Hello,

We sell household appliances online under our own brand and want to add a robot vacuum with a self-emptying base. It should also wet a wiping pad. The clip-on pad plate and the mains cord come from us. We expect 100,000 sets a year, in the middle of the market: cost matters, but so does every return.

The robot has to go under furniture with 105 mm of clearance and be no more than 360 mm across its body. The base may take 220 mm of wall, 200 mm of depth and, when shut, 280 mm of height. Together they should weigh less than 6 kg unpacked.

It should map the home, also in the dark, clean 40 m² on one charge at full suction, and stay off stairs. We want a fan of at least 4,000 Pa, room for 200 mL of dust and 80 mL of water, and steady driving with 0.3 kg on board. The base runs on 230 V with 800 W of emptying power. It should hold at least 2 L of dust, which the owner throws away without touching it, and still empty a robot that has parked 5 mm off centre.

The robot must also charge on the plain 24 V dock that we already sell, whose two sprung contacts stand 83 mm apart and meet the underside near the front. Our cord ends in an IEC 60320 C17 connector. The set must pass IEC 60335-2-2.

Parcels get thrown, so the packed set must survive a 0.8 m drop. Most returns of such machines come from wound-up hair and clogged parts; owners should be able to clear and replace what wears without tools.

The maker is a plastics moulder with an assembly hall. Its moulds can have straight slides but no collapsing cores, and assembly is by hand with power screwdrivers.

Kind regards

---

**What the numbers ask for**

I take 3.0 kg for the robot and 2.4 kg for the base. With 0.3 kg on board the robot weighs 32 N. It drives at 0.3 m/s, so a collision carries 0.5 × 3.3 × 0.3² = 0.15 J. For the parcel I assume that packing holds the shock to 50 g. The base's 0.95 kg suction motor then presses with 470 N on whatever holds it.

**Where the dust leaves**

The base's depth decides how the robot docks. A port under the bin needs a ramp for the robot's rear half, some 160 mm, in front of a tower about 150 deep. That is 310 mm against the 200 allowed. So the robot backs up to the base without a ramp, and a port in the rear wall of its tank, 32 × 14, meets a foam-ringed mouth. The port's flap is 36 wide and opens into a mouth of 48, which leaves 6 mm to either side. Two infrared receivers in the tail steer the robot in.

In the base, bag and motor side by side would need about 175 + 86 = 261 mm of width, and I have 220. I put the motor below and the bag above. Air goes along a duct in the floor, up a riser of 30 mm bore and through a 27 mm elbow into a 2.5 L bag. A bagless bin would save the bags, but its owner would meet the dust. The port's 430 mm² or so is the narrowest place; riser and elbow have 707 and 573. A switch under the bag's collar keeps the motor off when no bag is in. An open collar would let dust fall out as the bag is lifted, so a rubber flap hangs inside it, 33 wide over the hole of 27, and shuts it when the air stops.

The vent filters stick to the outside of the base's flanks, where the owner can peel them off; inside, they could only be reached by unscrewing the housing. Even 1 kPa behind one pushes with only 0.082 × 0.058 × 1,000 = 4.8 N, on some 10 cm² of tape round the holes.

**Seeing in the dark**

A camera needs light, and a gyro alone loses its place. A laser scanner costs height: the body's rim is at 75 and the turret's top at 93. That fits under 105, so I buy a complete scanner and hang it in a pocket of the upper shell.

**Wheels, and keeping the nose down**

The axle passes through the centre of the 325 mm circle, so the robot turns within its own outline. Each 68 mm wheel hangs on an arm that pivots 56 mm ahead of it. The arm swings 28°, which gives 56 × sin 28° = 26 mm of drop. A motor in line with the axle would reach inboard to about x 61, where the roller's gearbox already stands out to 82. So the motor lies on the pivot, inside a sleeve that is also the journal, and three spur stages run down the arm: 44/12 × 48/12 × 48/12 = 58.7 to 1.

At the rated 0.15 N m a wheel pushes with 0.15/0.034 = 4.4 N. The pair gives 8.8 N, against 3.2 N if a rug drags with a tenth of the weight. Stalled at 0.6 N m, the last mesh carries 0.6/0.0192 = 31 N, about 35 MPa at the acetal pinion's root, against some 60 at yield; rated running gives 9.

With a leading pivot, forward drive tries to lift the body off the arm's stop. The spring adds about 4.5 N at the tyre and the drive 4.4 × 34/56 = 2.7 N. I estimate 8 N on the lighter right wheel with an empty tank, which leaves an unproven 0.8 N. From 0.2 N m the arm could drop, and the motor gives up to 0.6. Before release that load has to be measured, and a weaker spring or lower current limit chosen.

The tank fills the rear, so the only third support is a caster in front. Five steel plates in the nose, about 0.33 kg, put the centre of mass an estimated 18 mm ahead of the axle. The load sits 105 mm behind it, which leaves (3.0 × 18 − 0.3 × 105)/3.3, or 6 to 7 mm. Moving the axle back would save the steel, but the robot would then swing its nose into furniture as it turns.

**Picking up without winding up**

A bristle roller holds hair. I use five silicone blades on a ribbed tube of glass-filled nylon, together 129 mm long and 41 across. The roller runs in a head that floats 2 mm down and 4 mm up, joined to the tank by a soft rubber bellows. A side brush sweeps 44 mm past the rim. The roller's frame opens with two finger tabs, the brush pulls off, and the tank slides out when its latch is pressed 3 mm.

Dust lies above and water below in one tank of polycarbonate. The filters stand on the left flank, next to a bought 45 W fan rated at 5,000 Pa. A diaphragm pump wets the pad through three outlets.

**Bumps and edges**

The bumper must tell left from right. A hinged one needs two pivots and a true path; mine floats on four pegs in fan-shaped windows. It gives 4 mm straight back, or 2.7 mm sideways. Two springs hold it out with 2.3 N, rising to 3.5 N. An inward lip at the top and a flange at the foot would trap the mould's core, so the foot is a separate strip, screwed on once the bumper is in place.

The front cliff sensors lie 38 mm ahead of the caster's contact. Stopping from 0.3 m/s in that length takes 1.2 m/s², if the electronics lose no time.

**Making it**

At this volume nearly every rigid piece is injection moulded. The robot's body is ABS, with walls of 2 to 2.5 mm. The base's housings around the mains are flame-retardant ABS, 3.5 mm at the outer shell. Gear cases and arms are acetal, because they carry journals and pressed pins; every mesh pairs acetal with nylon. Walls have about 0.6° of draft, and edges where mould halves close on each other lean 3.2°. Seals and flaps are die-cut, contacts and nose plates stamped, and the riser and roller tube sawn from profile. Motors, fan, pump, scanner, battery and sensors are bought.

Power comes from four 18650 cells, 14.4 V × 3.2 Ah = 46 Wh. Each module has its own keyed plug on a board across the front, and the leads run over and beside the wheel housings with slack at arms and head. Charging current enters through two terminals on the tank, or through two pads beside the caster on the plain dock.

Wheel modules, head and tank are built aside. The chassis takes pads, nose plates and caster, then the wheel modules from below, then brush drive, head, fan, pump and board from above. The tank slides in from behind; shell, scanner and top panel follow, then bumper and strip, and last battery, roller and brush. The base is built up from its bottom plate. The battery is behind four screws.

**Check against the brief**

- Robot 325 across its body and 93 high: met; the soft side brush reaches 44 mm further. Base 200 wide over its vent filters, 169 deep over nose and hinge, 252 high when shut: met, with about 40 mm left behind the inlet for the cord's plug. The opening lid needs 398 mm of height.
- Mass 5.4 kg without cord and pad plate: an estimate, to be weighed.
- Steady with 0.3 kg: to be tested; the margin is those 6 to 7 mm. A hard start could lift the nose, so the drive's ramp has to be worked out.
- Dust about 79 cm² × 34.5 mm = 270 mL, water about 100 mL: met. The bag is rated at 2.5 L, but the chamber lets it fill to about 2.1 L if no corner stays empty: to be tested, with 28 mm of height free for a taller chamber. It lifts out by its collar, whose flap laps the hole by (33 − 27)/2 = 3 mm at the sides and keeps the dust from the owner. How tightly it shuts, and its drag on the air, have to be tested.
- Fan pressure: met by its rating.
- 40 m²: the drives' ratings and electronics add up to about 70 W, so 39 minutes. At 0.3 m/s and 129 mm that is 90 m² without overlap, perhaps half in a real room. To be tested.
- 5 mm off centre: the flap clears at 6; the foam's sealing there is to be tested.
- Mapping in the dark: the scanner needs no light; to be tested in rooms.
- 230 V, 800 W motor, C18 inlet for the C17 cord, pads 83 mm apart: met.
- Your plain dock and pad plate: not shown is whether the dock's contacts reach the pads, 11.6 mm above the floor, and the plate's clips hold on the tank. I need a sample of each.
- Clearing and replacing without tools: met for roller, side brush, the tank's filters, the bag, the filter under it and the vent filters; missed for battery, caster, drive wheels, and the base's floor duct, whose cover has four screws. Before release, battery and duct cover need finger latches, tested at 50 g, and the caster a roller that snaps out with its pin. Still to be worked out are a latch that holds the battery's 100 N or so at 50 g and yet opens by hand, and a grip on the caster's pin that does the same for its small load. The model still lacks all of these. Would the buyer accept a screwdriver for the drive wheels, which come out only with their arms, after the upper shell is off?
- Drop: the motor's 470 N spreads over some 8 cm² of rubber, 0.6 MPa, if the base lands on its feet; the other faces have to be worked out. The wheels' covers may crack at 50 g if they have to catch the wheels, so the packing holds the wheels up. Still to be tested, as is IEC 60335-2-2.
- Stairs: to be tested going forward, once the electronics' delay is known. No sensor looks down behind, so the robot may only back over floor that it has just crossed.
- Cost: not costed.
- Moulds and assembly: undercuts are drawn for straight slides, which the moulder has to confirm. The water tray is welded on: can the hall do that?

Some weak spots stay open. The chute into the tank is 16 high and the port out of it 14, so a lump can enter and stay; the port must become the taller. The base has no guides for the wheels, which docking trials may call for, and no sensor for a full bag, which needs a pressure switch. Its vent filters lie bare on the flanks, where they can be scuffed or picked off, and need a clip-on grille. At 2.4 kg a hard push from the robot could slide it, so docking needs a lower drive current, and the cord's plug, unless it is angled, keeps its back off the wall: is yours? The chassis mould has upright steps in its parting, which will wear first and need exchangeable inserts.

design.py (build123d, millimetres) builds the pieces and their assembly, and ends with product, the parts list, where each made piece names the folder of its shop programs. Its other words: bodies: what moves as one, the first standing still; joins: how the copies of a body hold; joints: a tree, each at 0 in the pose drawn; after: joints that move first; holds_by: the pair that keeps a setting, or hand, or load; loose: taken away before the rest moves; stops: copies that meet at the end of a range; couples: gears, screws, belts and cables; followers: pushed along until they touch; springs: their two ends; cables: drawn only; order: each copy with the way it comes from, and how far; show: about six seconds of the product at work; comes_out: pulls right out; bends: pressed aside as the other moves; limbs: a latch, tab or flap that bends as part of its piece; yearly: how many are made in a year; spec: the ratings, loads, sizes and flows of such a product; drives: what moves each axis; tools: tool points with their payload. Part 1 of 4:

FILE: design.py
"""Laser robot vacuum and mop with its self-emptying base. The robot faces -y; its left is +x."""

import math
from functools import cache

from build123d import *


# ---------------------------------------------------------------- sizes
WALL, SKIN = 2.0, 2.5
DRAFT, FIT_DRAFT = 0.6, 0.53
PILOT, CLEAR = 2.3, 3.2  # for 2.9 thread-forming screws
SMALL_PILOT, SMALL_CLEAR = 1.7, 2.4  # for 2.2 thread-forming screws
BOSS, SMALL_BOSS = 5.8, 4.4
LEAD_IN = 0.3
SHUT_OFF = 3.2  # the lean of an edge along which the halves of a mould shut on each other
ROOT_R, RIB_R = 1, 0.5  # inside corners: half a wall between walls, a quarter at ribs and bosses
RUN_OUT = 0.05  # so far a root's radius on the chassis runs out under the faces that it joins

# Body
FOOT_R, SKIRT_R, TOP_R, FRONT_R = 162.5, 160, 156, 143
BELLY_Z, FLAT_R, SKIRT_Z = 9, 105, 21
BELLY_SLOPE = (SKIRT_Z - WALL - BELLY_Z) / (SKIRT_R - FLAT_R)
SPLIT_Z, CEILING_Z, DECK_Z, RIM_Z, HEIGHT = 57, 69.5, 72.5, 75, 93
LEAN = (SKIRT_R - TOP_R) / (RIM_Z - SKIRT_Z)
SHELL_END_Y, CHASSIS_END_Y = 9.5, 18.5
TOWERS = [(63, -112), (-63, -112), (88, -20), (-73, -20), (120, 90.5), (-120, 90.5)]
TOWER_Z, TOWER_SOCKET = 48, 2
PANEL_HALF, PANEL_R, PANEL_CORNER = 96, 137, 50
PANEL_HOOKS, HOOK_W, HOOK_Z = [(60, -96), (84, -40), (83, 95)], 6, 64.5  # on each side
GRILLE_Y, GRILLE_Z, GRILLE_PITCH, GRILLE_COUNT = 31, 28, 4.2, (17, 8)
KEYS_Y, KEYS_SIZE, KEY_X, KEY_BOARD_Z, KEY_SCREW_X = -119, (42, 19), 10.5, 63, 26
BOARD_T = 1.6

# Bumper
BUMP, BUMPER_Z, BUMPER_END_Y, BAND_END_Y, LIP_R, CREST_R = 4, 15.5, 5, 14, 147, 151.5
BUMP_ASIDE = (2.7, 2.3)  # a blow on the flank moves it so far across and back
STRIP_Z, STRIP_R = 13, 148
STRIP_SCREW_R, STRIP_ANGLES = 155.5, (11, 30.5, 56, 84)
TAB_Z, PEG, GUIDES = 16, 4, [(56, -139.5), (-56, -139.5), (150.5, -3), (-150.5, -3)]
BUMP_SPRING_X, BUMP_SPRING_Z, BUMP_SPRING_Y = 39, 54, (-148.8, -132)
WINDOW = (-26, 26, 35, 63, 6)
SIDE_WINDOW = (-39, -22, 42, 60, 3.5)  # both eyes of the wall sensor look through it over the whole stroke
RIM_SENSOR_Z, RIM_SENSOR_ANGLES = 47, {"left": 22.5, "right": -22.5, "front": 0, "wall": -79.5}
CLIFFS = [(7.2, -146, 0), (-7.2, -146, 0), (141, -38, 75), (-141, -38, -75)]
CLIFF_SIZE = (13, 4.6, 8)
REAR_EYE_X, REAR_EYE_Y, REAR_EYE_Z = 105, (101, 109), 60  # the receivers that it docks by

# Underside
CASTER_Y, CASTER_WELL, CASTER_TRAIL, CASTER_D, CASTER_ROOF = -115, 47, 7, 22, 32
PAD_X, PAD_Y, PAD_SIZE, PAD_Z, PAD_SCREW_Y, PAD_BOSS_Z, PAD_T = 41.5, -116, (20, 13), 12, -105.5, 20, 0.5
PAD_LIP, PAD_FLANGE, PAD_PROUD = 3, 3.5, 0.4
DRAIN = (-42.5, -98, 9)
BRUSH_X, BRUSH_Y, DISH_R, DISH_Z = 94, -91.5, 28, 15.5
BATTERY_AT, BATTERY_SIZE = (-25.5, -51), (70, 38, 38)
BATTERY_SCREWS = [(6.5, -81.5), (-38.5, -81.5), (2, -20.5), (-55, -20.5)]
WHEEL_COVER_SCREWS = [(73.5, -59.5), (86, -31)]
CUP_H = 4.2
NOTCH_AT, LEDGE_BOSS, TRAY_MARK = (138, 9.5), (30.5, 144), (80, 75)
# Five steel plates in the nose keep the centre of mass 6 mm ahead of the axle with 0.3 kg in the tank
WEIGHT_Z, WEIGHT_T, WEIGHT_PLATES, WEIGHT_SCREWS = 22, 3, 5, [(78, -105.5), (96, -84)]
WEIGHT_EDGE = [(28, -129, 2), (50, -129, 2), (56.5, -126, 2), (56.5, -105.5, 5), (69.5, -105.5, 5), (69.5, -120.5, 2), (97, -100, 20), (116, -76, 2), (28, -76, 2), (28, -93, 2), (34.5, -93, 3), (34.5, -112, 2), (28, -112, 2)]
WEIGHT_TOP, WASHER_T = WEIGHT_Z + WEIGHT_PLATES * WEIGHT_T, 0.8

# Gearboxes share one stack, along their motor's axis from its face
PLATE_T, LID_Z, LID_T = 2, 10.5, 1.5
LID_LIP, SHAFT_END, ROLLER_SHAFT_END = 1.2, 5.6, 9.1
PLANE_A, PLANE_B, HUB_ENDS = (2.5, 6.2), (6.7, 10.1), (2.1, 10.4)
STAGES = [(0.5, 12, 44), (0.6, 12, 48), (0.8, 12, 48)]  # module, pinion, wheel
BRUSH_STAGE = (0.8, 12, 34)
ROLLER_STAGES = [(0.7, 14, 52), (0.7, 12, 28)]
SHIFT, BACKLASH, PINION_PRESS = 0.3, 0.1, 0.08
COLLAR_Z = 2.4  # a gear on a pin runs on a collar of its case, so that the face with its gate's scar stands free
GEAR_PIN, SHAFT_D, BUSH_D, HEX = 2, 8, 11, 6
BRUSH_SHAFT, BRUSH_HEX, ROLLER_HEX = 5.5, 4.5, 5
FIRST_X = STAGES[0][0] * sum(STAGES[0][1:]) / 2
SECOND_X = FIRST_X + STAGES[1][0] * sum(STAGES[1][1:]) / 2
ARM = SECOND_X + STAGES[2][0] * sum(STAGES[2][1:]) / 2
BRUSH_OUT_X = SECOND_X + BRUSH_STAGE[0] * sum(BRUSH_STAGE[1:]) / 2
IDLER_X = ROLLER_STAGES[0][0] * sum(ROLLER_STAGES[0][1:]) / 2
ROLLER_OUT_X = IDLER_X + ROLLER_STAGES[1][0] * sum(ROLLER_STAGES[1][1:]) / 2
MOTOR_SCREW_Y = 8.5

# Wheels
WHEEL_D, WHEEL_X, WHEEL_W, TREADS = 68, 98, 19, 18
AXLE_Z, ARM_X, DROP = WHEEL_D / 2, 118, 28
ARM_SCREWS = [(-11.2, 0), (20, 14.4), (20, -14.4), (ARM + 25, 0)]
SLEEVE_D, ARCHES = 28.6, (90, 115.1)
LUG_R, LUG_HALF, SPRING_X, ANCHOR_Y = 31, 5, 124.4, 34
DROP_SWITCH_SCREW, DROP_SWITCH_Z, DROP_SWITCH_PITCH, DROP_SWITCH_T = (110.7, -30.7), 59.5, 6.5, 5.8

# Roller head
ROLLER_Y, ROLLER_Z, ROLLER_D, ROLLER_HALF, ROLLER_TUBE, TUNNEL_R = 30, 20.5, 41, 64.5, 20, 21  # the head rides on its blades and lip
FRAME_HALF, FRAME_Y, FRAME_Z, OPENING = 84, (5, 65), (5, 11), (68, 11, 49)
ROLLER_BORE = 16
FRAME_TAB_X, FRAME_TAB_W, FRAME_HOOK_X, FRAME_HOOK_W, FRAME_HOOK_Z = 44, 20, 50, 8, 20
HEAD_PIVOT, HEAD_ARM_X, SINK, FLOAT = (-20, 29), 36.5, 2.5, 4.5  # the roller can drop 2 mm below the floor line and rise 4
HEAD_END_X, HEAD_FAR_X, DRIVE_ANGLE = 69.5, -73, 45
HEAD_SCREWS, HEAD_LID_SCREW = [(38.5, 44), (6, 14), (53.5, 15)], (-4, 54.5)
CHUTE_HALF, CHUTE_Y, CHUTE_Z = 30, 52, (30, 46)

# Side brush
BRUSH_CASE_Z, BRUSH_EARS = 36.5, [(-112, -80.5), (-81, -112), (-27, -87)]
BRUSH_R, BRUSH_ANGLE = 75, -4

# Scanner
TURRET_Y, TURRET_D, TURRET_RING = -59, 67, 73
SCANNER_Z, SCANNER_EAR_Z, SCANNER_PITCH, SCANNER_MOTOR = 57, 64.5, 58, (-4, 50)

# Tank, fan and pump but for the tank's underside
TANK_Y, TANK_NOSE, TANK_HALF, TRAY_HALF, TRAY_BACK_Y = 68, 42, 97.5, 92.5, 127
TANK_Z, TANK_TOP_Z = 24, 63.5
PORT_HALF, PORT_Z = 16, (29, 43)
LATCH_Y, LATCH_Z, LATCH_STROKE = 147.2, 45, 3
TERMINAL_X, TERMINAL_Z = 52, 54
TANK_SCREWS = [(84.5, 122.4), (-84.5, 122.4), (22.3, 148.5), (-22.3, 148.5)]
FILTER_AT, FILTER_X, FILTER_W, FILTER_H, FILTER_RIM = (63, 89), 6.5, 54, 35.5, 3
FILTER_STACK = {"gasket": 8, "fine": 9.8, "sponge": 21.8, "mesh": 25.5, "end": 27.6}  # inward from the flank
AIR_X, AIR_Z, AIR_SIZE = 5, 37, (41, 13)  # the outlet to the fan, along the flank
TANK_LEAD = (-92.5, 29)
FILL_AT, VALVE_AT, OUTLET_X, OUTLET_Y = (76, 80), (-78, 81), 68, 90.5
GRIP_Y, GRIP, LID_END_Y = 104, (32, 29, 6), 136.2
FAN_AT, FAN_R, FAN_Z, FAN_SCREWS = (92, 73), 28, 44, [(121, 50), (104, 105)]
PUMP_SCREWS, PUMP_Z = [(-124, 50), (-124, 76)], 27
COUPLING_SCREWS, COUPLING_NIPPLES = [(-100, 52), (-100, 76)], [(-78, 62.5), (-85, 68.5)]
COUPLING_WATER, COUPLING_PINS, COUPLING_Z = (-85, -78), (-70.5, -66), PUMP_Z + 4.5
SPEAKER_ANGLE, SPEAKER_R, SPEAKER_Z = 108.5, 142.5, 42  # behind the grille

# Main board
BOARD_Z = 40
BOARD_SCREWS = [(-17, -85), (30, -98), (66, -90), (67, -50), (23, -52)]
BOARD_POSTS, SCANNER_LEAD, REAR_LEAD, RADIO_AT = [(-13, -116), (13, -116)], (30, -66), (67, -63), (49, -69)
COVER_Z, ANTENNA_AT, BATTERY_LEAD_X = 54.5, (60, -81.5), -20
BOARD_EDGE = [(-23, -79), (-23, -129), (38, -129), (55, -118), (55, -102), (88, -102), (88, -77), (73, -77), (73, -30), (17, -30), (17, -79)]
PLUG_Z, PLUGS = 44, {  # the mouth of each socket at the board's edge, and the way it faces
    "battery": (25, -30, "+y"), "roller": (36.5, -30, "+y"), "speaker": (46.5, -30, "+y"), "fan": (61.5, -30, "+y"), "left wheel": (88, -86.5, "+x"), "left sensors": (76, -102, "-y"),
    "keys": (24.5, -129, "-y"), "pads": (15, -129, "-y"), "front sensors": (5.5, -129, "-y"), "tank": (-4, -129, "-y"), "pump": (-12, -129, "-y"),
    "right sensors": (-23, -121, "-x"), "right wheel": (-23, -106.5, "-x"), "brush": (-23, -94.5, "-x")}
KEY_PLUG_X = 22

# Base, about its own centre
BASE_Y, BASE_HALF, BASE_DEPTH, BASE_CORNER = 229, 97, 75, 20
BASE_WALL = 3.5
BASE_FOOT, BAND_Z, SEAM_Z, BASE_LID_Z, BASE_H = 3, 108, 124, 244, 252
DOCK_Y, DOCK_HALF, LAMP_Z = -67, 80, 116
VENT_Y, VENT_Z, VENT_PITCH, VENT_COUNT = -24, 38, (6.4, 8), (12, 7)
BASE_TOWERS = [(s * 80, y) for s in (1, -1) for y in (-48, 58)]
CHAMBER_SCREWS = [(-66, -44), (-66, 56), (8, -46), (64, 58)]
BASE_FEET = [(s * 62, y) for s in (1, -1) for y in (-50, 58)]
DUCT_HALF, DUCT_Y, DUCT_Z, RISER_Y, RISER_D, RISER_TOP = 18, (-57, 69), 48, 51, 34, 190
DUCT_SCREWS = [(s * 23.5, y) for s in (1, -1) for y in (-44, 58)]
DOCK_SCREWS = [(s * 40, 30) for s in (1, -1)]
TURBINE_X, TURBINE_Z, BAG_PORT_Z, BAG_PORT_D = 46, (14, 115.5), 208, 27
TURBINE_R, TURBINE_TAIL, TURBINE_MOUNT = 43, (16, 36, 8), (32, 50, 4)
DOCK_MOUTH = 24  # half its width: the port flap opens with the robot 6 mm off centre
SHROUD, SHROUD_SCREWS, SHROUD_Z = (21, 87, -41, 49), [(35, -34), (73, 36)], (14, 74)
BASE_BOARD_AT, BASE_BOARD_SIZE, BASE_BOARD_Z = (-54, 5), (54, 84), 14
BASE_BOARD_SCREWS = [(x, y) for x in (-23, 23) for y in (-38, 38)]
BASE_PLUGS = {"mains": (-8, 33), "turbine": (22, 17), "contacts": (-14.5, -36), "beacon": (-5.5, -36), "lamp": (3.5, -36), "bag": (11.5, -36)}  # on the board
SUPPLY, SUPPLY_SCREWS, SUPPLY_Z = (-85, -23, -40.5, 49.8), [(-54, -45), (-89, 5)], (14, 47)
SUPPLY_WINDOWS, CAGE_H, BAG_SWITCH_X = [(-55, -27), (-33, 22)], 12, 12
BAG_LEAD = (-RISER_D / 2 - 0.8, RISER_Y)
INLET_X, INLET = -50, (27, 19.5)
SUPPLY_NOTCH_Z = BASE_FOOT + BASE_WALL + INLET[1] + 0.2
HOUSING_GATE, CHAMBER_GATE, GATE_POCKET = (-10, 0), (-10, -20), (12, 0.8)  # the scar of each stands in a pocket of the other
HINGE_X, HINGE_Y, HINGE_EAR, HINGE_TAIL, LID_OPEN = 40, 78.5, 8, 7.5, 100
LID_BORDER_Z, LID_SPIGOT = 247.3, 6.7

CUT = Mode.SUBTRACT
SIDES = (1, -1)


# ---------------------------------------------------------------- sketches and drafted features
def polar(r, angle):
    """A point at that angle from the robot's front toward its left."""
    return r * math.sin(math.radians(angle)), -r * math.cos(math.radians(angle))


def shape(*corners):
    """A sketch through corners (x, y) or (x, y, radius)."""
    points, edges, ends = [Vector(*c[:2]) for c in corners], [], []
    for k, corner in enumerate(corners):
        here = points[k]
        if len(corner) < 3 or not corner[2]:
            ends.append((here, None, here))
            continue
        back, on = (points[k - 1] - here).normalized(), (points[(k + 1) % len(points)] - here).normalized()
        half = math.acos(back.dot(on)) / 2
        run = corner[2] / math.tan(half)
        ends.append((here + back * run, here + (back + on).normalized() * (corner[2] / math.sin(half) - corner[2]), here + on * run))
    for (start, middle, end), following in zip(ends, ends[1:] + ends[:1]):
        if middle is not None:
            edges.append(Edge.make_three_point_arc(start, middle, end))
        if (following[0] - end).length > 1e-6:
            edges.append(Edge.make_line(end, following[0]))
    face = Face(Wire(edges))
    return face if face.normal_at().Z > 0 else -face


def rect(x0, x1, y0, y1, r=0.0):
    return shape((x0, y0, r), (x1, y0, r), (x1, y1, r), (x0, y1, r))


def around(x, y, w, h, r=0.0):
    return rect(x - w / 2, x + w / 2, y - h / 2, y + h / 2, r)


def disc(x, y, d):
    return Face(Wire.make_circle(d / 2, Plane((x, y, 0))))


def hexagon(flats, x=0.0, y=0.0):
    return shape(*[(x + u, y + v) for u, v in (polar(flats / math.sqrt(3), 60 * k) for k in range(6))])


def merged(*faces):
    return faces[0].fuse(*faces[1:]).faces()[0]


def common(a, b):
    return (a & b).faces()[0]


def grown(face, by):
    """The sketch offset outward (or inward), with its corners kept."""
    new = Face(face.outer_wire().offset_2d(by, kind=Kind.INTERSECTION))
    return new if new.normal_at().Z > 0 else -new


def smoothed(face, radius=ROOT_R + 0.5):
    """The sketch of a room with its corners rounded."""
    new = Face(face.outer_wire().offset_2d(-radius).offset_2d(radius))
    return new if new.normal_at().Z > 0 else -new


def both(*corners):
    """Corners of the half at +x, from front to rear, and their mirror images."""
    return [*corners, *[(-c[0], *c[1:]) for c in reversed(corners)]]


def prism(face, start, end, draft=DRAFT, axis="Z"):
    """The sketch drawn from start to end, narrowing by draft. Along X it is drawn in (y, z), along Y in (x, z)."""
    way, (plane, sign) = math.copysign(1, end - start), {"Z": (Plane.XY, 1), "X": (Plane.YZ, 1), "Y": (Plane.XZ, -1)}[axis]
    solid = Solid.extrude(face.moved(Location((0, 0, sign * start))), (0, 0, sign * (end - start)))
    if draft:
        walls = [f for f in solid.faces() if abs(f.normal_at().Z) < 0.5]
        solid = solid.draft(walls, Plane((0, 0, sign * start), z_dir=(0, 0, sign * way)), draft)
    return solid if axis == "Z" else solid.transform_shape(plane.reverse_transform)


def post(x, y, d, start, end, draft=DRAFT, axis="Z"):
    return prism(disc(x, y, d), start, end, draft, axis)


def rod(x, y, d, start, end, axis="Z"):
    return prism(disc(x, y, d), start, end, 0, axis)


def pilot(x, y, d, start, end, axis="Z"):
    """A screw's hole: straight for four diameters from its mouth, drafted beyond."""
    if abs(end - start) <= 3.9 * d:
        return rod(x, y, d, start, end, axis)
    turn = start + math.copysign(3.8 * d, end - start)
    return rod(x, y, d, start, turn, axis).fuse(post(x, y, d, turn, end, FIT_DRAFT, axis)).solid()


def lead_in(x, y, d, mouth, way, size=LEAD_IN):
    """The chamfer at the mouth of an upright bore that runs on that way from it."""
    return post(x, y, d + 2 * size + 0.1, mouth - way * 0.05, mouth + way * (size + 0.15), 45)


def block(x0, x1, y0, y1, z0, z1, r=0.0):
    return prism(rect(x0, x1, y0, y1, r), z0, z1, 0)


def section(*corners):
    """A profile (radius, z) to revolve about Z."""
    return Plane.XZ * shape(*corners)


def turned(*corners, at=(0, 0)):
    """A profile (radius, z) revolved about an upright axis, with its seam to the rear right."""
    return Solid.revolve(section(*corners), 360, Axis.Z).rotate(Axis.Z, 103).translate((*at, 0))


def flipped(solids):
    return [s.mirror(Plane.YZ) for s in solids]


def paired(*solids):
    return [*solids, *flipped(solids)]


def inside_corners(part, edges):
    """Those of the edges in which two faces of the part meet in a sharp inside corner."""
    edges, sides = set(edges), {}
    for face in part.faces():
        for edge in face.edges().filter_by(lambda e: e in edges):
            sides.setdefault(edge, []).append(face.normal_at(edge @ 0.5))
    return [edge for edge, normals in sides.items() if normals[0].cross(normals[-1]).dot(edge % 0.5) < -0.3]


def blend(builder, features, radius=ROOT_R, mode=Mode.ADD):
    """Adds or cuts the features, and rounds the inside corners that they make."""
    add(features, mode=mode)
    fillet(inside_corners(builder.part, builder.edges(Select.LAST)), radius)


def footed(face, floor, top, draft=DRAFT, radius=ROOT_R):
    """The sketch drawn up from a floor, with its root rounded; a sole under it sinks into that floor."""
    sole = prism(Face(face.outer_wire().offset_2d(radius + 0.1)), floor, floor - math.copysign(1.6, top - floor), 0)
    feature = prism(face, floor, top, draft).fuse(sole).solid()
    return feature.fillet(radius, inside_corners(feature, feature.edges()))


def rounded(room, radius=ROOT_R):
    """A room to be cut, with all its edges rounded."""
    return room.solid().fillet(radius, room.edges())


def gear(module, teeth, shift, turn=0.0):
    """Involute teeth of 20 degrees, the first on +x; turn is in pitches."""
    pitch_r, angle = module * teeth / 2, math.radians(20)
    base, tip, root = pitch_r * math.cos(angle), pitch_r + module * (1 + shift), pitch_r - module * (1.25 - shift)
    thick = module * (math.pi / 2 + 2 * shift * math.tan(angle) - BACKLASH)

    def half(r):
        roll = math.acos(min(base / r, 1))
        return thick / 2 / pitch_r + math.tan(angle) - angle - math.tan(roll) + roll

    def at(r, a):
        return Vector(r * math.cos(a), r * math.sin(a))

    low, step, edges = max(base, root), 2 * math.pi / teeth, []
    radii = (low, (low + tip) / 2, tip)
    for k in range(teeth):
        mid = (k + turn) * step
        up, down = [at(r, mid - half(r)) for r in radii], [at(r, mid + half(r)) for r in reversed(radii)]
        edges += [Edge.make_three_point_arc(*up), Edge.make_line(up[-1], down[0]), Edge.make_three_point_arc(*down)]
        floor = [down[-1], *([at(root, mid + half(low)), at(root, mid + step - half(low))] if root < low else []), at(low, mid + step - half(low))]
        edges += [Edge.make_line(a, b) for a, b in zip(floor, floor[1:])]
    return Face(Wire(edges))


def pinion(stage, start, end):
    return prism(gear(stage[0], stage[1], SHIFT), start, end, 0)


def wheel(stage, start, end):
    return prism(gear(stage[0], stage[2], -SHIFT, 0.5), start, end, 0)


# ---------------------------------------------------------------- chassis and its covers
def belly_z(x, y):
    return BELLY_Z + max(math.hypot(x, y) - FLAT_R, 0) * BELLY_SLOPE


@cache
def below(lift=0.0):
    """All that lies under the belly, a flat, a shallow cone and the two brush dishes, lifted by so much."""
    cone = turned((0, 0), (175, 0), (175, belly_z(175, 0) + lift), (FLAT_R, BELLY_Z + lift), (0, BELLY_Z + lift))
    dish = [(0, 1), (DISH_R + 2 + lift / 4, 1), (DISH_R + 2 + lift / 4, 7.5 + lift), (20 + lift / 4, DISH_Z + lift, 16 + lift), (0, DISH_Z + lift)]
    return cone.fuse(*[turned(*dish, at=(s * BRUSH_X, BRUSH_Y)) for s in SIDES])


def battery_cover_outline():
    return shape((-65, -69, 6), (-49, -87, 6), (15, -87, 2), (15, -14.5, 2), (-62, -14.5, 2), (-62, -24), (-65, -28))


def wheel_cover_outline():
    return shape((67.5, -68, 9), (103, -75, 20), (150, -75), (150, -55), (133, -55), (133, -37.5), (93, -37.5), (93, -26), (77, -26, 4), (67.5, -36, 6))


def well_outline():
    return shape((79.5, -71.5), (130, -71.5), (132.9, -68), (132.9, 29.5, 3), (119, 29.5), (119, 39, 4), (94.5, 39, 4), (94.5, -39), (79.5, -39))


def cup_top(x, y):
    """Where the counterbored cup of a cover's screw meets its boss."""
    return round(belly_z(x, y) + CUP_H, 1)


def cliff_place(x, y, turn):
    return Location((x, y, TAB_Z + 1), (0, 0, turn))


def rim_place(angle):
    """A sensor's notch in the front wall; its -y looks outward."""
    return Location((*polar(FRONT_R - 1.3, angle), RIM_SENSOR_Z), (0, 0, angle))


def guide_slot(x, y):
    """A fan-shaped window for the bumper's peg: the springs centre it in the point, and it gives way straight back or to either side."""
    (across, back) = BUMP_ASIDE
    return Face(shape((x, y), (x + across, y + back), (x, y + BUMP), (x - across, y + back)).outer_wire().offset_2d(PEG / 2))


def battery_slot():
    """The battery's plug and lead slide up here"""
    return prism(around(BATTERY_LEAD_X, BATTERY_AT[1] + 23, 18, 11, 1), 55, 6, -SHUT_OFF)


def weight_holes():
    """For its two posts, a boss of the main board and the left pad's screw."""
    return [*[(*at, 6.6) for at in WEIGHT_SCREWS], (*BOARD_SCREWS[2], 7), (PAD_X, PAD_SCREW_Y, 7)]


def make_counterweight():
    return sheet(shape(*WEIGHT_EDGE), WEIGHT_T, *[disc(*hole) for hole in weight_holes()])


def battery_bay(wall=0.0):
    return around(*BATTERY_AT, BATTERY_SIZE[0] + 1.1 + 2 * wall, BATTERY_SIZE[1] + 1.1 + 2 * wall, wall and wall + ROOT_R)


def chassis_bosses():
    """Place and height of the bosses for board, gearbox, fan, pump and counterweight"""
    sets = ((BOARD_SCREWS, BOARD_Z), (BRUSH_EARS, BRUSH_CASE_Z - LID_Z - LID_T), (FAN_SCREWS, FAN_Z - WALL), (PUMP_SCREWS + COUPLING_SCREWS, PUMP_Z), (WEIGHT_SCREWS, WEIGHT_TOP - 0.1))
    return [(at, top) for places, top in sets for at in places]


def floor_tops(lift):
    """So far over the belly lies the top of the floor: the pan, and the backs of the two brush dishes."""
    pan = turned((0, 4), (175, 4), (175, belly_z(175, 0) + lift), (FLAT_R, BELLY_Z + lift, 30), (0, BELLY_Z + lift))
    dish = [(0, 4), (250, 4), (250, 4.5 + lift), (DISH_R + 5.75 + SKIN / 4, 4.5 + lift, 5), (20 + SKIN / 4, DISH_Z + lift, 16 + SKIN), (0, DISH_Z + lift)]
    return [pan, *[turned(*dish, at=(s * BRUSH_X, BRUSH_Y)) for s in SIDES]]


def chassis_walls(inset=0.0):
    """What stands on the floor, in sets whose members stand apart: housings, front wall, ribs across, ribs along"""

    def rib(x0, x1, y0, y1, top):
        return prism(rect(x0 + inset, x1 - inset, y0 + inset, y1 - inset, RIB_R * bool(inset)), top - inset, 6, -DRAFT)

    pivot_y, pivot_z = HEAD_PIVOT
    head_rest = pivot_z - 4 / math.cos(math.radians(SINK)) + (pivot_y + 0.4) * math.tan(math.radians(SINK))
    wheel_housing = Face(well_outline().outer_wire().offset_2d(WALL + 1.5 - inset).offset_2d(-1.5))
    housings = [*paired(prism(wheel_housing, 6, SPLIT_Z)), prism(battery_bay(SKIN - inset), 6, 50 + SKIN), post(0, CASTER_Y, CASTER_WELL + 2 * (SKIN - inset), 6, CASTER_ROOF + WALL)]
    # The front wall is open at the side brush's gearbox and at the wheel housings
    ring = disc(0, 0, 2 * (FRONT_R + 0.02 - inset)) - disc(0, 0, 2 * (FRONT_R - 2.74 + inset))
    gaps = [grown(gap, inset) for gap in (rect(-170, 170, 7.5, 170), rect(120, 150, -72.2, -36), rect(-150, -120, -72.2, -36), rect(-135, -76, -130, -72))]
    front = [prism(smoothed(face, 0.8) if inset else face, 6, SPLIT_Z) for face in ring.cut(*gaps).faces()]
    # A grid of ribs, low under the counterweight
    low = prism(rect(27.6 - inset, 120, -130, -75 + inset), WEIGHT_Z - inset, BOARD_Z, -DRAFT)
    across = [rib(x0, x1, y - 0.7, y + 0.7, BOARD_Z - 5) - low for x0, x1, y in ((11, 74, -34), (11, 78.5, -51), (11, 78.5, -67.5), (9, 114, -84), (18, 102.3, -98), (-78.5, -62, -45))]
    along = [rib(x - 0.7, x + 0.7, y0, y1, BOARD_Z - 5) - low for x, y0, y1 in ((23, -98, -34), (36.5, -98, -34), (50, -98, -10), (66.5, -98, -10), (81, -116.2, -73), (96, -104.2, -73))]
    across += [rib(31, 54, -127.7, -126.3, WEIGHT_Z), rib(-93.5, 93.5, -10.6, -9.4, 22), *paired(rib(134, 153, 23.4, 24.6, 26), rib(94, 149, 43.4, 44.6, 26))]
    # Head: the ribs that end its drop, trunnion forks, the side walls of its well; tank rails
    across += paired(rib(30, 46, -2, -0.4, head_rest))
    side_wall = rib(FRAME_HALF + 1.6, FRAME_HALF + 3.4, -10, 65, 44) - prism(rect(80, 90, 43.2 - inset, 70), 26 - inset, 45, -DRAFT)
    along += paired(rib(HEAD_ARM_X + 2.8, HEAD_ARM_X + 5.2, pivot_y - 6, pivot_y + 6, pivot_z + 4), side_wall, rib(TRAY_HALF + 0.5, TRAY_HALF + 2.3, 66, 124, TANK_Z))
    # Bumper spring pockets; webs from the caster's well to the front wall and from a tower to its wheel housing
    along += paired(rib(BUMP_SPRING_X - 5, BUMP_SPRING_X + 5, -137.6, BUMP_SPRING_Y[1] + 1.6, SPLIT_Z) & rod(0, 0, 2 * (FRONT_R - 1 - inset), 0, 70))
    (x, y) = TOWERS[2]
    along += [rib(-11.5, 11.5, 1.6 - FRONT_R, CASTER_Y - 20, CASTER_ROOF + WALL), rib(x, x + 6, y - 4, y + 4, TOWER_Z - 0.5)]
    return [[solid.solid() for solid in members] for members in (housings, front, across, along)]


def rooted(features, floor, radius):
    """The floor and the features on it, with their roots rounded."""
    body = floor.fuse(*features).solid()
    return body.fillet(radius, inside_corners(body, body.edges().filter_by_position(Axis.Z, 6.5, WEIGHT_Z - 0.5)))


def make_chassis():
    cover_screws = BATTERY_SCREWS + [(s * x, y) for s in SIDES for x, y in WHEEL_COVER_SCREWS]
    plan, within = [merged(disc(0, 0, 2 * front), common(disc(0, 0, 2 * rear), rect(-170, 170, y, 170))) for front, rear, y in ((FRONT_R, SKIRT_R + 0.5, CHASSIS_END_Y), (FRONT_R - 0.4, SKIRT_R - 3, CHASSIS_END_Y + 1))]
    finger_pocket = shape((96.5, 88, 1), (111, 93.5, 1), (96.5, 107, 1))
    pivot_y, pivot_z = HEAD_PIVOT
    slot_end = -ARM + (SPLIT_Z - AXLE_Z) * math.tan(math.radians(DROP)) + LUG_HALF / math.cos(math.radians(DROP))
    posts = {at: post(0, 0, 10.6, 6, TOWER_Z + TOWER_SOCKET).rotate(Axis.Z, 180 * (at == TOWERS[0])).translate((*at, 0)) for at in TOWERS}
    posts |= {at: post(0, 0, BOSS, top, 6, -DRAFT).rotate(Axis.Z, -90).translate((*at, 0)) for at, top in chassis_bosses()}
    braced = [posts.pop(at) for at in (TOWERS[2], *BOARD_SCREWS[1:], *WEIGHT_SCREWS)]
    with BuildPart() as chassis:
        # Walls, ribs and the posts that they brace, with their upright corners rounded
        add([solid for members in chassis_walls() for solid in members] + braced)
        fillet([edge for edge in inside_corners(chassis.part, chassis.edges()) if abs((edge % 0.5).Z) > 0.9], 0.6)
        # Floor, with ledges over the covers
        add([prism(plan, 5, SKIRT_Z, 0) & floor for floor in floor_tops(SKIN)])
        ledges = [prism(grown(battery_cover_outline(), WALL), 5, 25, 0), *paired(prism(common(grown(wheel_cover_outline(), WALL), disc(0, 0, 2 * FRONT_R - 1)), 5, 25, 0))]
        add([ledge & below(2 * WALL) for ledge in (*ledges, *paired(prism(grown(finger_pocket, 1.8), 5, 25, 0)))])
        add(footed(battery_bay(SKIN - 0.1), BELLY_Z + 2 * WALL - RUN_OUT, 16))
        # Bosses for the caster's stem, the covers and the pads; posts under the board, the speaker's back
        add([post(0, CASTER_Y, 8.5, CASTER_ROOF, CASTER_ROOF + 5),
             *[post(x, y, 12.4, 6, cup_top(x, y) + WALL) for x, y in cover_screws],
             *[post(*at, BOSS, cup_top(*at) + 10, 6, -DRAFT) for at in cover_screws],
             *[post(s * PAD_X, PAD_SCREW_Y, SMALL_BOSS, PAD_BOSS_Z, 6, -DRAFT) for s in SIDES],
             *paired(prism(around(PAD_X, PAD_Y, 34, 26, 6), 6, PAD_Z + 4.6)),
             *[post(x, y, 3, BOARD_Z, CASTER_ROOF + 1, -DRAFT) for x, y in BOARD_POSTS],
             prism(rect(-9, 9, -SPEAKER_R, 1.6 - SPEAKER_R), SPEAKER_Z + 8, 12, -DRAFT).rotate(Axis.Z, SPEAKER_ANGLE),
             *paired(prism(rect(134, 138.8, -42.7, -41.3), TAB_Z + 8, 6, -DRAFT))])
        # The free screw towers and bosses, and the roots of walls and ribs
        pan, *dishes = floor_tops(SKIN - RUN_OUT)
        add(rooted(posts.values(), pan, ROOT_R) & prism(within, 8, SPLIT_Z, 0))
        for members, radius in zip(chassis_walls(RUN_OUT), (ROOT_R, ROOT_R, 0.6, 0.6)):
            on_dishes = [[solid for solid in members if solid.distance_to((s * BRUSH_X, BRUSH_Y, DISH_Z)) < DISH_R] for s in SIDES]
            for features, floor in zip((members, *on_dishes), (pan, *dishes)):
                if features:
                    add(rooted(features, floor, radius) & prism(within, 8, 23, 0))
        add(below(), mode=CUT)
        # Bumper guides and cliff sensor pockets
        add([*[block(x - 7, x + 7, y - 3.8, y + 14, TAB_Z, TAB_Z + WALL, 1) for x, y in GUIDES[:2]], *paired(block(141, 157, GUIDES[2][1] - 4, GUIDES[2][1] + 8, TAB_Z, TAB_Z + WALL, 1)),
             *paired(prism(rect(BUMP_SPRING_X - 0.6, BUMP_SPRING_X + 0.6, -144, -137), BUMP_SPRING_Z - 3.2, TAB_Z + 1, -DRAFT)),  # beds for the springs
             *[prism(around(0, 0, CLIFF_SIZE[0] + 2.8, CLIFF_SIZE[1] + 2.8), -1, CLIFF_SIZE[2]).moved(cliff_place(*c)) for c in CLIFFS]])
        rooms = [prism(guide_slot(x, y), TAB_Z - 1, TAB_Z + WALL + 0.1, 0) for x, y in GUIDES]
        rooms += [prism(around(0, 0, CLIFF_SIZE[0] + 0.2, CLIFF_SIZE[1] + 0.2), 0, 12, -FIT_DRAFT).moved(cliff_place(*c)) for c in CLIFFS]
        rooms += [prism(around(0, 0, CLIFF_SIZE[0] - 2, CLIFF_SIZE[1] - 1), -5, 1, 0).moved(cliff_place(*c)) for c in CLIFFS]
        # Rooms, from below
        rooms += [*paired(rounded(prism(well_outline(), 6, SPLIT_Z - WALL))), rounded(prism(battery_bay(), 6, 50)), rounded(post(0, CASTER_Y, CASTER_WELL, 6, CASTER_ROOF))]
        rooms += [seat & below(WALL) for seat in (prism(battery_cover_outline(), 4, 24, 0), *paired(prism(wheel_cover_outline(), 4, 24, 0), prism(finger_pocket, 4, 24, 0)))]
        rooms += [post(x, y, 7, 6, TOWER_Z - 2.5) for x, y in TOWERS] + [post(x, y, 8.9, 6, cup_top(x, y)) for x, y in cover_screws]
        rooms += [prism(shape(*both((FRAME_HALF + 1, 1.5, 2), (FRAME_HALF + 1, 66), (TRAY_HALF + 0.3, 66), (TRAY_HALF + 0.3, 170))), 22, 6, -DRAFT)]
        rooms += paired(prism(around(PAD_X, PAD_Y, 29.2, 22.2, 4), 5, PAD_Z + 2.4) - prism(around(PAD_X, PAD_Y, 27, 20, 3), PAD_Z, 30, 0))
        add(rooms, mode=CUT)
        seats = [prism(around(PAD_X, PAD_Y, 27, 20, 3), PAD_Z, PAD_Z + 3, 0)]
        # Arches that carry the wheel arms, the seats of the drop switches at the end of the lugs' swing, and the springs' anchors
        for x, d, foot in zip(ARCHES, (SLEEVE_D - 0.2, SLEEVE_D + 0.3), (20, 26)):
            half = 0.8 + (SPLIT_Z - WALL - foot) * math.tan(math.radians(DRAFT))
            arch = footed(rect(x + 1 - half, x + 1 + half, -72.1, -38.4), SPLIT_Z - WALL, foot, radius=RIB_R)
            seats += [arch - prism(shape((-ARM - d / 2 - 0.3, 10), (-ARM + d / 2 + 0.3, 10), (-ARM + d / 2, AXLE_Z), (-ARM - d / 2, AXLE_Z)), x - 1, x + 3, 0, "X") - rod(-ARM, AXLE_Z, d, x - 1, x + 3, "X")]
        peg = (DROP_SWITCH_SCREW[0] + DROP_SWITCH_PITCH, DROP_SWITCH_SCREW[1])
        seats += [*[post(*at, SMALL_BOSS, DROP_SWITCH_Z, SPLIT_Z - 1, -DRAFT) for at in (DROP_SWITCH_SCREW, peg)], rod(*peg, 1.9, DROP_SWITCH_Z, DROP_SWITCH_Z + 3)]
        seats += [post(SPRING_X, ANCHOR_Y, 3.8, CEILING_Z - 0.4, 14, -FIT_DRAFT) - below(1), prism(rect(SPRING_X - 1.4, SPRING_X + 1.4, 30.2, ANCHOR_Y), AXLE_Z + LUG_R - 4, 14, -DRAFT) - below(1)]
        add(paired(*seats))
        # Openings for the pads, and over the wheels and their lugs
        cuts = paired(prism(around(PAD_X, PAD_Y, 23.5, 15.5, 1), PAD_Z + WALL, 19, -DRAFT), prism(around(PAD_X, PAD_Y, PAD_SIZE[0] + 0.4, PAD_SIZE[1] + 0.4), 5, 15, 0))
        cuts += paired(block(96, 131.5, -28, 28, 50, 60, 2), block(ARM_X - 0.2, 128, -ARM - LUG_HALF, slot_end, 50, 60))
        # Notches, from above
        cuts += [prism(around(0, 0, 10.3, 8), 0, 12, -DRAFT).moved(rim_place(a)) for a in RIM_SENSOR_ANGLES.values()]
        cuts += paired(prism(around(BUMP_SPRING_X, -141, 6.6, 18), BUMP_SPRING_Z - 3.2, 60, -DRAFT), prism(around(16, -142, 5, 8), 52, 60, -DRAFT))
        cuts += paired(prism(rect(BUMP_SPRING_X - 2.9, BUMP_SPRING_X + 2.9, -135.2, BUMP_SPRING_Y[1] - 0.4, RIB_R), 19, 52, -DRAFT))
        cuts += paired(prism(around(pivot_y, pivot_z + 5, 5.2, 15.2, 2.59), HEAD_ARM_X, HEAD_ARM_X + 8, 0, "X"))
        # Holes
        cuts += [rod(x, y, CLEAR, 40, 50) for x, y in TOWERS] + [post(*DRAIN, 5, 15), pilot(0, CASTER_Y, 4.15, CASTER_ROOF + 5, 30), post(-BRUSH_X, BRUSH_Y, 10.2, 5, 20), battery_slot()]
        cuts += [post(x, y, BOSS + 0.2, TOWER_Z, TOWER_Z + TOWER_SOCKET + 1, -15) for x, y in TOWERS]  # sockets that lead the shell's bosses in
        cuts += paired(prism(around(85, -62, 6.5, 16, 1.5), 52, 60, 0), rod(*DROP_SWITCH_SCREW, 1.6, 54, 60), pilot(PAD_X, PAD_SCREW_Y, SMALL_PILOT, PAD_BOSS_Z, 13.6))
        cuts += [pilot(*at, PILOT, cup_top(*at), cup_top(*at) + 10.5) for at in cover_screws]
        cuts += [pilot(*at, PILOT, top, max(top - 24, below_top(at))) for at, top in chassis_bosses()]
        # Notches in the belly's edge behind the side guides
        cuts += paired(prism(around(NOTCH_AT[0] + 1.5, NOTCH_AT[1] + 1.5, 9, 5, 2.4), 5, 22))
        # Seam of the blanked left brush seat
        cuts += [rod(BRUSH_X, BRUSH_Y, 25, DISH_Z - 1, DISH_Z + 0.4) - rod(BRUSH_X, BRUSH_Y, 23, 0, 20)]
        add(cuts, mode=CUT)
    return chassis.part


def below_top(at):
    """The floor of a blind pilot hole in a boss that stands on the chassis."""
    in_dish = math.hypot(abs(at[0]) - BRUSH_X, at[1] - BRUSH_Y) < DISH_R
    return round(max(belly_z(*at), DISH_Z * in_dish) + 1.6, 1)


def cover_body(outline, screws):
    """A piece of the belly's skin with counterbored cups for its screws."""
    with BuildPart() as cover:
        add(prism(grown(outline, -0.25), 5, 25, 0) & below(WALL))
        add([post(x, y, 8.4, 6, cup_top(x, y)) for x, y in screws])
        add(below(), mode=CUT)
        add([post(x, y, 6, 6, cup_top(x, y) - 1.6) for x, y in screws] + [rod(x, y, CLEAR, 6, 20) for x, y in screws], mode=CUT)
    return cover.part


def make_battery_cover():
    body = cover_body(battery_cover_outline(), BATTERY_SCREWS)
    with BuildPart() as cover:
        add(body)
        add(block(-62, 10, -77, -25, 8, BELLY_Z + 0.3, 3), mode=CUT)  # field for the rating label
        add(block(-70, 20, -15, -10, 5, 12), mode=CUT)  # room for the gate's scar in the seam
        add([prism(around(BATTERY_AT[0], BATTERY_AT[1] + y, 60, 1.2), BELLY_Z + 1, 11.7) for y in (-10, 10)])
    return cover.part


@cache
def make_left_wheel_cover():
    body = cover_body(common(wheel_cover_outline(), disc(0, 0, 2 * FRONT_R)), WHEEL_COVER_SCREWS)
    with BuildPart() as cover:
        add(body)
        # Saddles that close the arm's bearings
        for x, d in zip(ARCHES, (SLEEVE_D - 0.2, SLEEVE_D + 0.3)):
            add(prism(rect(x + 0.2, x + 1.8, -ARM - 11, -ARM + 11), 25, 8, -DRAFT) - rod(-ARM, AXLE_Z, d, x - 1, x + 3, "X") - below(1))
        add(prism(shape((96, -30), (96, -42, 2), (117.9, -42), (117.9, -59, 1), (133.5, -59), (133.5, -30)), 5, 30, 0), mode=CUT)
        add(block(60, 68, -70, -20, 5, 12), mode=CUT)  # room for the gate's scar in the seam
    return cover.part


def make_right_wheel_cover():
    left = make_left_wheel_cover()
    with BuildPart() as cover:
        add(left.mirror(Plane.YZ))
    return cover.part


def make_charging_pad():
    """Face down at z = 0; a riser and a screw flange at the rear, a short lip at the front."""
    half, rise = PAD_SIZE[1] / 2, PAD_BOSS_Z - PAD_Z + PAD_PROUD
    end, t = PAD_SCREW_Y - PAD_Y + PAD_FLANGE, PAD_T
    strip = shape((-half, PAD_LIP), (-half, 0, 2 * t), (half, 0, 2 * t), (half, rise, t), (end, rise), (end, rise + t), (half - t, rise + t, 2 * t), (half - t, t, t), (-half + t, t, t), (-half + t, PAD_LIP))
    with BuildPart() as pad:
        add(prism(strip, -PAD_SIZE[0] / 2, PAD_SIZE[0] / 2, 0, "X"))
        add(rod(0, PAD_SCREW_Y - PAD_Y, SMALL_CLEAR, rise - 1, rise + 2), mode=CUT)
    return pad.part


# ---------------------------------------------------------------- upper shell, top panel, turret and keys
def skin(inset=0.0):
    """The rear body: a cone with a rounded rim, dished toward the top panel."""
    foot, deck, rim, crease = (SKIRT_Z - 1, CEILING_Z, 1.5, 6) if inset else (SKIRT_Z, DECK_Z, 3, 0)
    return turned((0, foot), (SKIRT_R - inset + LEAN * bool(inset), foot), (TOP_R - inset + LEAN * inset, RIM_Z - inset, rim), (151 - inset / 2, RIM_Z - inset, crease), (PANEL_R + 1, deck, crease), (0, deck))


def shell_plan(inset=0.0):
    """Behind the bumper the shell is set back, and it sweeps out to the rim at the bumper's ends."""
    plan = merged(disc(0, 0, 2 * (FRONT_R - inset)), rect(-170, 170, SHELL_END_Y + inset, 170))
    return plan.fillet_2d(7 + inset, [v for v in plan.vertices() if abs(v.X) < 150 and v.Y > 0])


def shell_front(grow=0.0):
    """Under the front of the shell, where the chassis' wall takes over."""
    return post(0, 0, 2 * (FRONT_R + 1 + grow), SPLIT_Z + grow, 15, -SHUT_OFF)


def lead_notches(grow=0.0):
    """For the cliff sensors' leads"""
    return paired(prism(around(0, -FRONT_R, 7 + 2 * grow, 8), SPLIT_Z + 4.5 + grow, 15, -SHUT_OFF).rotate(Axis.Z, 60))


def scanner_screws():
    return [(x * SCANNER_PITCH / 2, TURRET_Y + y * SCANNER_PITCH / 2) for x in SIDES for y in SIDES]


def scanner_pocket():
    x, y = SCANNER_MOTOR[0], TURRET_Y + SCANNER_MOTOR[1]
    near, far = TURRET_Y - 37.5, TURRET_Y + 37.5
    return shape((-37.5, near, 8), (37.5, near, 8), (37.5, far, 8), (x + 17, far, 3), (x + 17, y + 14, 13), (x - 17, y + 14, 13), (x - 17, far, 3), (-37.5, far, 8))


def grille_holes():
    columns, rows = GRILLE_COUNT
    return [(GRILLE_Y + i * GRILLE_PITCH, GRILLE_Z + (j + i % 2 / 2) * GRILLE_PITCH, 1.5 if i in (0, columns - 1) or j in (0, rows - 1) else 2.4) for i in range(columns) for j in range(rows)]


def grille_pins():
    return [rod(y, z, d, math.sqrt((SKIRT_R - SKIN - 0.25 - (z + d / 2 - SKIRT_Z) * LEAN) ** 2 - (y + d / 2) ** 2), 165, "X") for y, z, d in grille_holes()]


def rear_eye_pins():
    return [rod(s * REAR_EYE_X, REAR_EYE_Z, 4.6, REAR_EYE_Y[1] + 1.5, 122, "Y") for s in SIDES]


def flank_place(z=0.0):
    """x along the left flank toward the rear, y into the tank."""
    return Location((*FILTER_AT, z), (0, 0, 45))

def make_upper_shell():
    pivot_y, pivot_z = HEAD_PIVOT
    stop_y = 42
    stop_z = pivot_z + (CHUTE_Z[1] + WALL - pivot_z) / math.cos(math.radians(FLOAT)) + (stop_y - pivot_y) * math.tan(math.radians(FLOAT))
    with BuildPart() as shell:
        add(skin() & prism(shell_plan(0.2), 80, 15, -DRAFT))
        blend(shell, skin(SKIN) & prism(shell_plan(SKIN + 0.2), 80, 15, -DRAFT), mode=CUT)
        add(shell_front(), mode=CUT)
        add(prism(shape(*both((TANK_HALF + 1.3, 10), (TANK_HALF + 0.5, TANK_TOP_Z + 4.5, 1))), 100, 170, 0, "Y"), mode=CUT)
        # Scanner pocket with its bosses
        blend(shell, prism(grown(scanner_pocket(), SKIN), DECK_Z - 1, SCANNER_Z - WALL))
        blend(shell, prism(scanner_pocket(), DECK_Z + 1, SCANNER_Z), mode=CUT)
        blend(shell, [post(x, y, BOSS, SCANNER_EAR_Z, SCANNER_Z - 1, -DRAFT) for x, y in scanner_screws()], RIB_R)
        # Walls of the tank bay, and ribs that keep the tank down
        reach = 48
        bay = both((TANK_NOSE + 1.5, TANK_Y - 3.4), (TANK_NOSE + 1.5 + reach, TANK_Y - 3.4 + reach))
        bay[2:2] = [(TANK_NOSE + reach, TANK_Y - 2 + reach), (TANK_NOSE + 0.7, TANK_Y - 1.3), (-TANK_NOSE - 0.7, TANK_Y - 1.3), (-TANK_NOSE - reach, TANK_Y - 2 + reach)]
        blend(shell, prism(shape(*bay), DECK_Z - 1, 28))
        neck = shape(*both((CHUTE_HALF + 2.5, 26), (CHUTE_HALF + 0.6, 31), (CHUTE_HALF + 0.4, CHUTE_Z[1] + 0.3, 3)))
        add(prism(neck, 60, 70, 0, "Y"), mode=CUT)  # it takes the boot's neck, between the last fold and the flange
        add([prism(rect(AIR_X - 26, AIR_X + 26, -6, 2), FAN_Z + 3, 20, -DRAFT).moved(flank_place()), prism(rect(-96, -55, 60, 125), 42, 20, -DRAFT)], mode=CUT)
        blend(shell, paired(prism(rect(24, 25.4, TANK_Y - 2, 140), DECK_Z - 1, TANK_TOP_Z + WALL + 0.3)), RIB_R)
        ribs = [*[around(s * 68.6, -71, 1.3, 90) for s in SIDES], *[around(s * 83, -80.6, 89, 1.3) for s in SIDES], around(0, 22.6, 224, 1.3)]
        add([footed(rib, CEILING_Z, 66, radius=RIB_R) & rod(0, 0, 2 * FRONT_R - 2, 60, 80) for rib in ribs])
        # Bosses, sockets for the panel's hooks, fingers over the head's trunnions, and its upper stop
        blend(shell, [post(x, y, BOSS, TOWER_Z, DECK_Z + (1 if math.hypot(x, y) > PANEL_R else -1), -DRAFT) for x, y in TOWERS], RIB_R)
        add([post(s * KEY_SCREW_X, KEYS_Y, SMALL_BOSS, KEY_BOARD_Z + BOARD_T, DECK_Z - 1, -DRAFT) for s in SIDES])
        blend(shell, [*paired(prism(around(HEAD_ARM_X + 4.3, pivot_y, 2, 4), pivot_z + 2.7, DECK_Z - 1, -DRAFT)), prism(rect(-12, 12, stop_y - 1.4, stop_y), stop_z, DECK_Z - 1, -DRAFT)], RIB_R)
        add(paired(*[footed(around(x, y, 5.6, HOOK_W + 3.9, 1), CEILING_Z, HOOK_Z, radius=RIB_R) for x, y in PANEL_HOOKS]))
        # Slots for the rear receivers
        slot = prism(rect(REAR_EYE_X - 3.9, REAR_EYE_X + 3.9, REAR_EYE_Y[0] - 1.3, 125), REAR_EYE_Z - 3, RIM_Z - 1, -DRAFT) & skin(1)
        add(paired(slot.cut(prism(rect(REAR_EYE_X - 2.55, REAR_EYE_X + 2.55, REAR_EYE_Y[0] - 0.05, 126), RIM_Z, 50, -FIT_DRAFT), block(REAR_EYE_X - 1, REAR_EYE_X + 1, 95, 102, 50, REAR_EYE_Z + 4))))
        add([pilot(x, y, PILOT, TOWER_Z, CEILING_Z) for x, y in TOWERS] + [pilot(x, y, PILOT, SCANNER_EAR_Z, 54) for x, y in scanner_screws()], mode=CUT)
        add([pilot(s * KEY_SCREW_X, KEYS_Y, SMALL_PILOT, KEY_BOARD_Z + BOARD_T, CEILING_Z + 0.5) for s in SIDES], mode=CUT)
        add(paired(*[prism(around(x, y, 2.5, HOOK_W + 0.8), DECK_Z + 1, HOOK_Z - 1) for x, y in PANEL_HOOKS]), mode=CUT)
        add([prism(around(0, KEYS_Y, KEYS_SIZE[0] + 0.6, KEYS_SIZE[1] + 0.6, 9.7), 65, 80, 0), prism(around(SCANNER_LEAD[0], SCANNER_LEAD[1] + 5, 8, 16, 1), 50, 60, 0), *rear_eye_pins()], mode=CUT)
        add([*grille_pins(), *lead_notches()], mode=CUT)
    return shell.part


def make_top_panel():
    outline = common(disc(0, 0, 2 * PANEL_R), rect(-PANEL_HALF, PANEL_HALF, -150, 150))
    outline = outline.fillet_2d(PANEL_CORNER, [v for v in outline.vertices() if abs(v.Y) > 50])
    with BuildPart() as panel:
        extrude(Plane.XY.offset(DECK_Z) * outline, amount=RIM_Z - DECK_Z)
        fillet(panel.faces().sort_by(Axis.Z)[-1].edges(), 1)
        add([rod(0, TURRET_Y, TURRET_RING + 0.5, 70, 80), prism(around(0, KEYS_Y, KEYS_SIZE[0] + 0.4, KEYS_SIZE[1] + 0.4, 9.6), 70, 80, 0)], mode=CUT)
        # Hooks whose sloping backs let go when the panel is prised up
        hook = shape((-0.6, DECK_Z + 1), (1, DECK_Z + 1), (1, HOOK_Z + 0.05), (1.65, HOOK_Z - 0.5), (1.65, HOOK_Z - 0.8), (0.95, HOOK_Z - 2.1), (-0.6, HOOK_Z - 2.1))
        add(paired(*[prism(hook, y - HOOK_W / 2, y + HOOK_W / 2, 0, "Y").translate((x, 0, 0)) for x, y in PANEL_HOOKS]))
    return panel.part


def hook_slides():
    return [block(x + 0.9, x + 3, y - HOOK_W / 2 - 0.5, y + HOOK_W / 2 + 0.5, HOOK_Z - 0.7, DECK_Z) for x, y in PANEL_HOOKS]


def make_turret_cap():
    """About its own axis: a crown on three posts over a ring, which lies on the scanner's ears."""
    r, ring, foot, eaves = TURRET_D / 2, TURRET_RING / 2, SCANNER_EAR_Z + WALL, 85.5
    ears = [(x, y - TURRET_Y) for x, y in scanner_screws()]
    with BuildPart() as cap:
        revolve(section((0, HEIGHT), (r - 0.2, HEIGHT, 1.5), (r, eaves), (r - 1.8, eaves), (r - 2, HEIGHT - WALL, ROOT_R), (0, HEIGHT - WALL)), Axis.Z)
        revolve(section((r + 0.85, foot), (ring, foot), (ring - 0.15, RIM_Z), (r + 0.7, RIM_Z)), Axis.Z)
        upright = turned((r - 1.6, 72), (r + 1.5, 72), (r + 1.4, RIM_Z - 0.2), (r + (eaves - 77) * math.tan(math.radians(SHUT_OFF)), 77), (r, eaves), (r - 1.8, eaves))
        add([upright & prism(rect(-w / 2, w / 2, -40, -20), 90, 70).rotate(Axis.Z, a) for a, w in ((0, 13), (125, 5), (-125, 5))])
        add([block(35, 44, -3.5, 3.5, foot, foot + WALL, 1).rotate(Axis.Z, 45 + 90 * k) for k in range(4)])
        add([rod(x, y, CLEAR, 60, 70) for x, y in ears], mode=CUT)
        add(rod(0, 0, 61, HEIGHT - 0.5, 95) - rod(0, 0, 59, 90, 96), mode=CUT)
    return cap.part


def make_key_pad():
    """Both keys in one cap that stands on the key board."""
    w, h = KEYS_SIZE
    top, ceiling = RIM_Z - KEY_BOARD_Z - BOARD_T, CEILING_Z - KEY_BOARD_Z - BOARD_T
    with BuildPart() as pad:
        add([prism(around(0, 0, w, h, 9.4), top, 0, -DRAFT), prism(around(0, 0, w + 3, h + 3, 10.9), ceiling - 1.2, ceiling, 0)])
        add(prism(around(0, 0, w - 2.6, h - 2.6, 8), -1, top - WALL), mode=CUT)
        add([post(s * KEY_X, 0, 3.6, 2.9, top - 1, -DRAFT) for s in SIDES])  # plungers 0.4 over the switches
    return pad.part


# ---------------------------------------------------------------- bumper
def bumper_skin(inset=0.0):
    """The bumper's outside, or what lies so far within it."""
    lean = (SKIRT_R - 0.4 - TOP_R) / (RIM_Z - 25)
    top = [(TOP_R - inset + lean * inset, RIM_Z - inset, 0 if inset else 1.5), (0, RIM_Z - inset)]
    foot, band = BUMPER_Z - bool(inset), FOOT_R - min(inset, WALL)
    return turned((0, foot), (band, foot), (band - 0.2, 21.3 - inset / 3), (SKIRT_R - 0.4 - inset, 25 - inset / 3), *top)


def strip_screws():
    return [polar(STRIP_SCREW_R, s * a) for s in SIDES for a in STRIP_ANGLES]


def make_bumper():
    with BuildPart() as bumper:
        add(bumper_skin() - bumper_skin(SKIN))
        # Bosses, ribs that ride on the chassis and work the light barriers, spring seats
        inside = [post(x, y, SMALL_BOSS, BUMPER_Z, RIM_Z - 1, -DRAFT) for x, y in strip_screws()]
        inside += paired(prism(rect(GUIDES[0][0] - 0.5, GUIDES[0][0] + 0.5, -151, -138.2), TAB_Z + 2.3, RIM_Z - 1, -DRAFT), prism(rect(149, 160, GUIDES[2][1] - 0.5, GUIDES[2][1] + 0.5), TAB_Z + 2.3, RIM_Z - 1, -DRAFT))
        inside += paired(prism(rect(BUMP_SPRING_X - 3.2, BUMP_SPRING_X + 3.2, -156, BUMP_SPRING_Y[0] - 0.04), BUMP_SPRING_Z - 3.5, RIM_Z - 1, -DRAFT))
        within = bumper_skin(0.8)
        add([feature & within for feature in inside])
        add(paired(post(BUMP_SPRING_X, BUMP_SPRING_Z, 5, BUMP_SPRING_Y[0] - 0.5, BUMP_SPRING_Y[0] + 3.5, 12, "Y")))  # tapered spigots that find the springs
        add(turned((LIP_R - 1, RIM_Z - 3.6), (TOP_R - 1, RIM_Z - 3.6), (TOP_R - 1, RIM_Z - 1), (LIP_R - 1, RIM_Z - 1)))
        add([rod(0, 0, 2 * LIP_R, 60, 80), turned((0, RIM_Z - 1.8), (CREST_R - 0.4, RIM_Z - 1.8), (CREST_R + 0.4, RIM_Z + 1), (0, RIM_Z + 1))], mode=CUT)
        add(prism(shape((BUMPER_END_Y - 0.5, 80), (BUMPER_END_Y, 20.7), (BAND_END_Y, 20.7), (BAND_END_Y, 10), (170, 10), (170, 80)), -170, 170, 0, "X"), mode=CUT)
        add(paired(prism(shape((140, -8), (LIP_R - 0.3, -8), (LIP_R + 0.6, 0, 8), (152.5, 4.6), (152.5, 8), (140, 8)), 70, 80, 0)), mode=CUT)
        add([pilot(x, y, SMALL_PILOT, BUMPER_Z, 33) for x, y in strip_screws()], mode=CUT)
        add(window_pins(), mode=CUT)
    return bumper.part


def spigot_slides():
    """The room between each spigot and the bumper's lip."""
    return paired(block(BUMP_SPRING_X - 2.8, BUMP_SPRING_X + 2.8, BUMP_SPRING_Y[0] - 0.6, BUMP_SPRING_Y[0] + 3.7, BUMP_SPRING_Z - 2.8, RIM_Z - 3.5))


def window_pins():
    return [prism(rect(*WINDOW), -150, -170, 0, "Y"), prism(rect(*SIDE_WINDOW), -150, -170, 0, "X")]


def pane(opening, axis):
    """A window that fills its opening in the bumper, with a flange behind the wall."""
    with BuildPart() as window:
        add((bumper_skin() - bumper_skin(SKIN + 0.1)) & prism(grown(rect(*opening), -0.15), -140, -170, 0, axis))
        add((bumper_skin(SKIN) - bumper_skin(SKIN + 1)) & prism(rect(opening[0] - 0.6, opening[1] + 0.6, opening[2] - 1.8, opening[3] + 1.8, opening[4]), -140, -170, 0, axis))
    return window.part


def make_front_window():
    return pane(WINDOW, "Y")


def make_side_window():
    return pane(SIDE_WINDOW, "X")
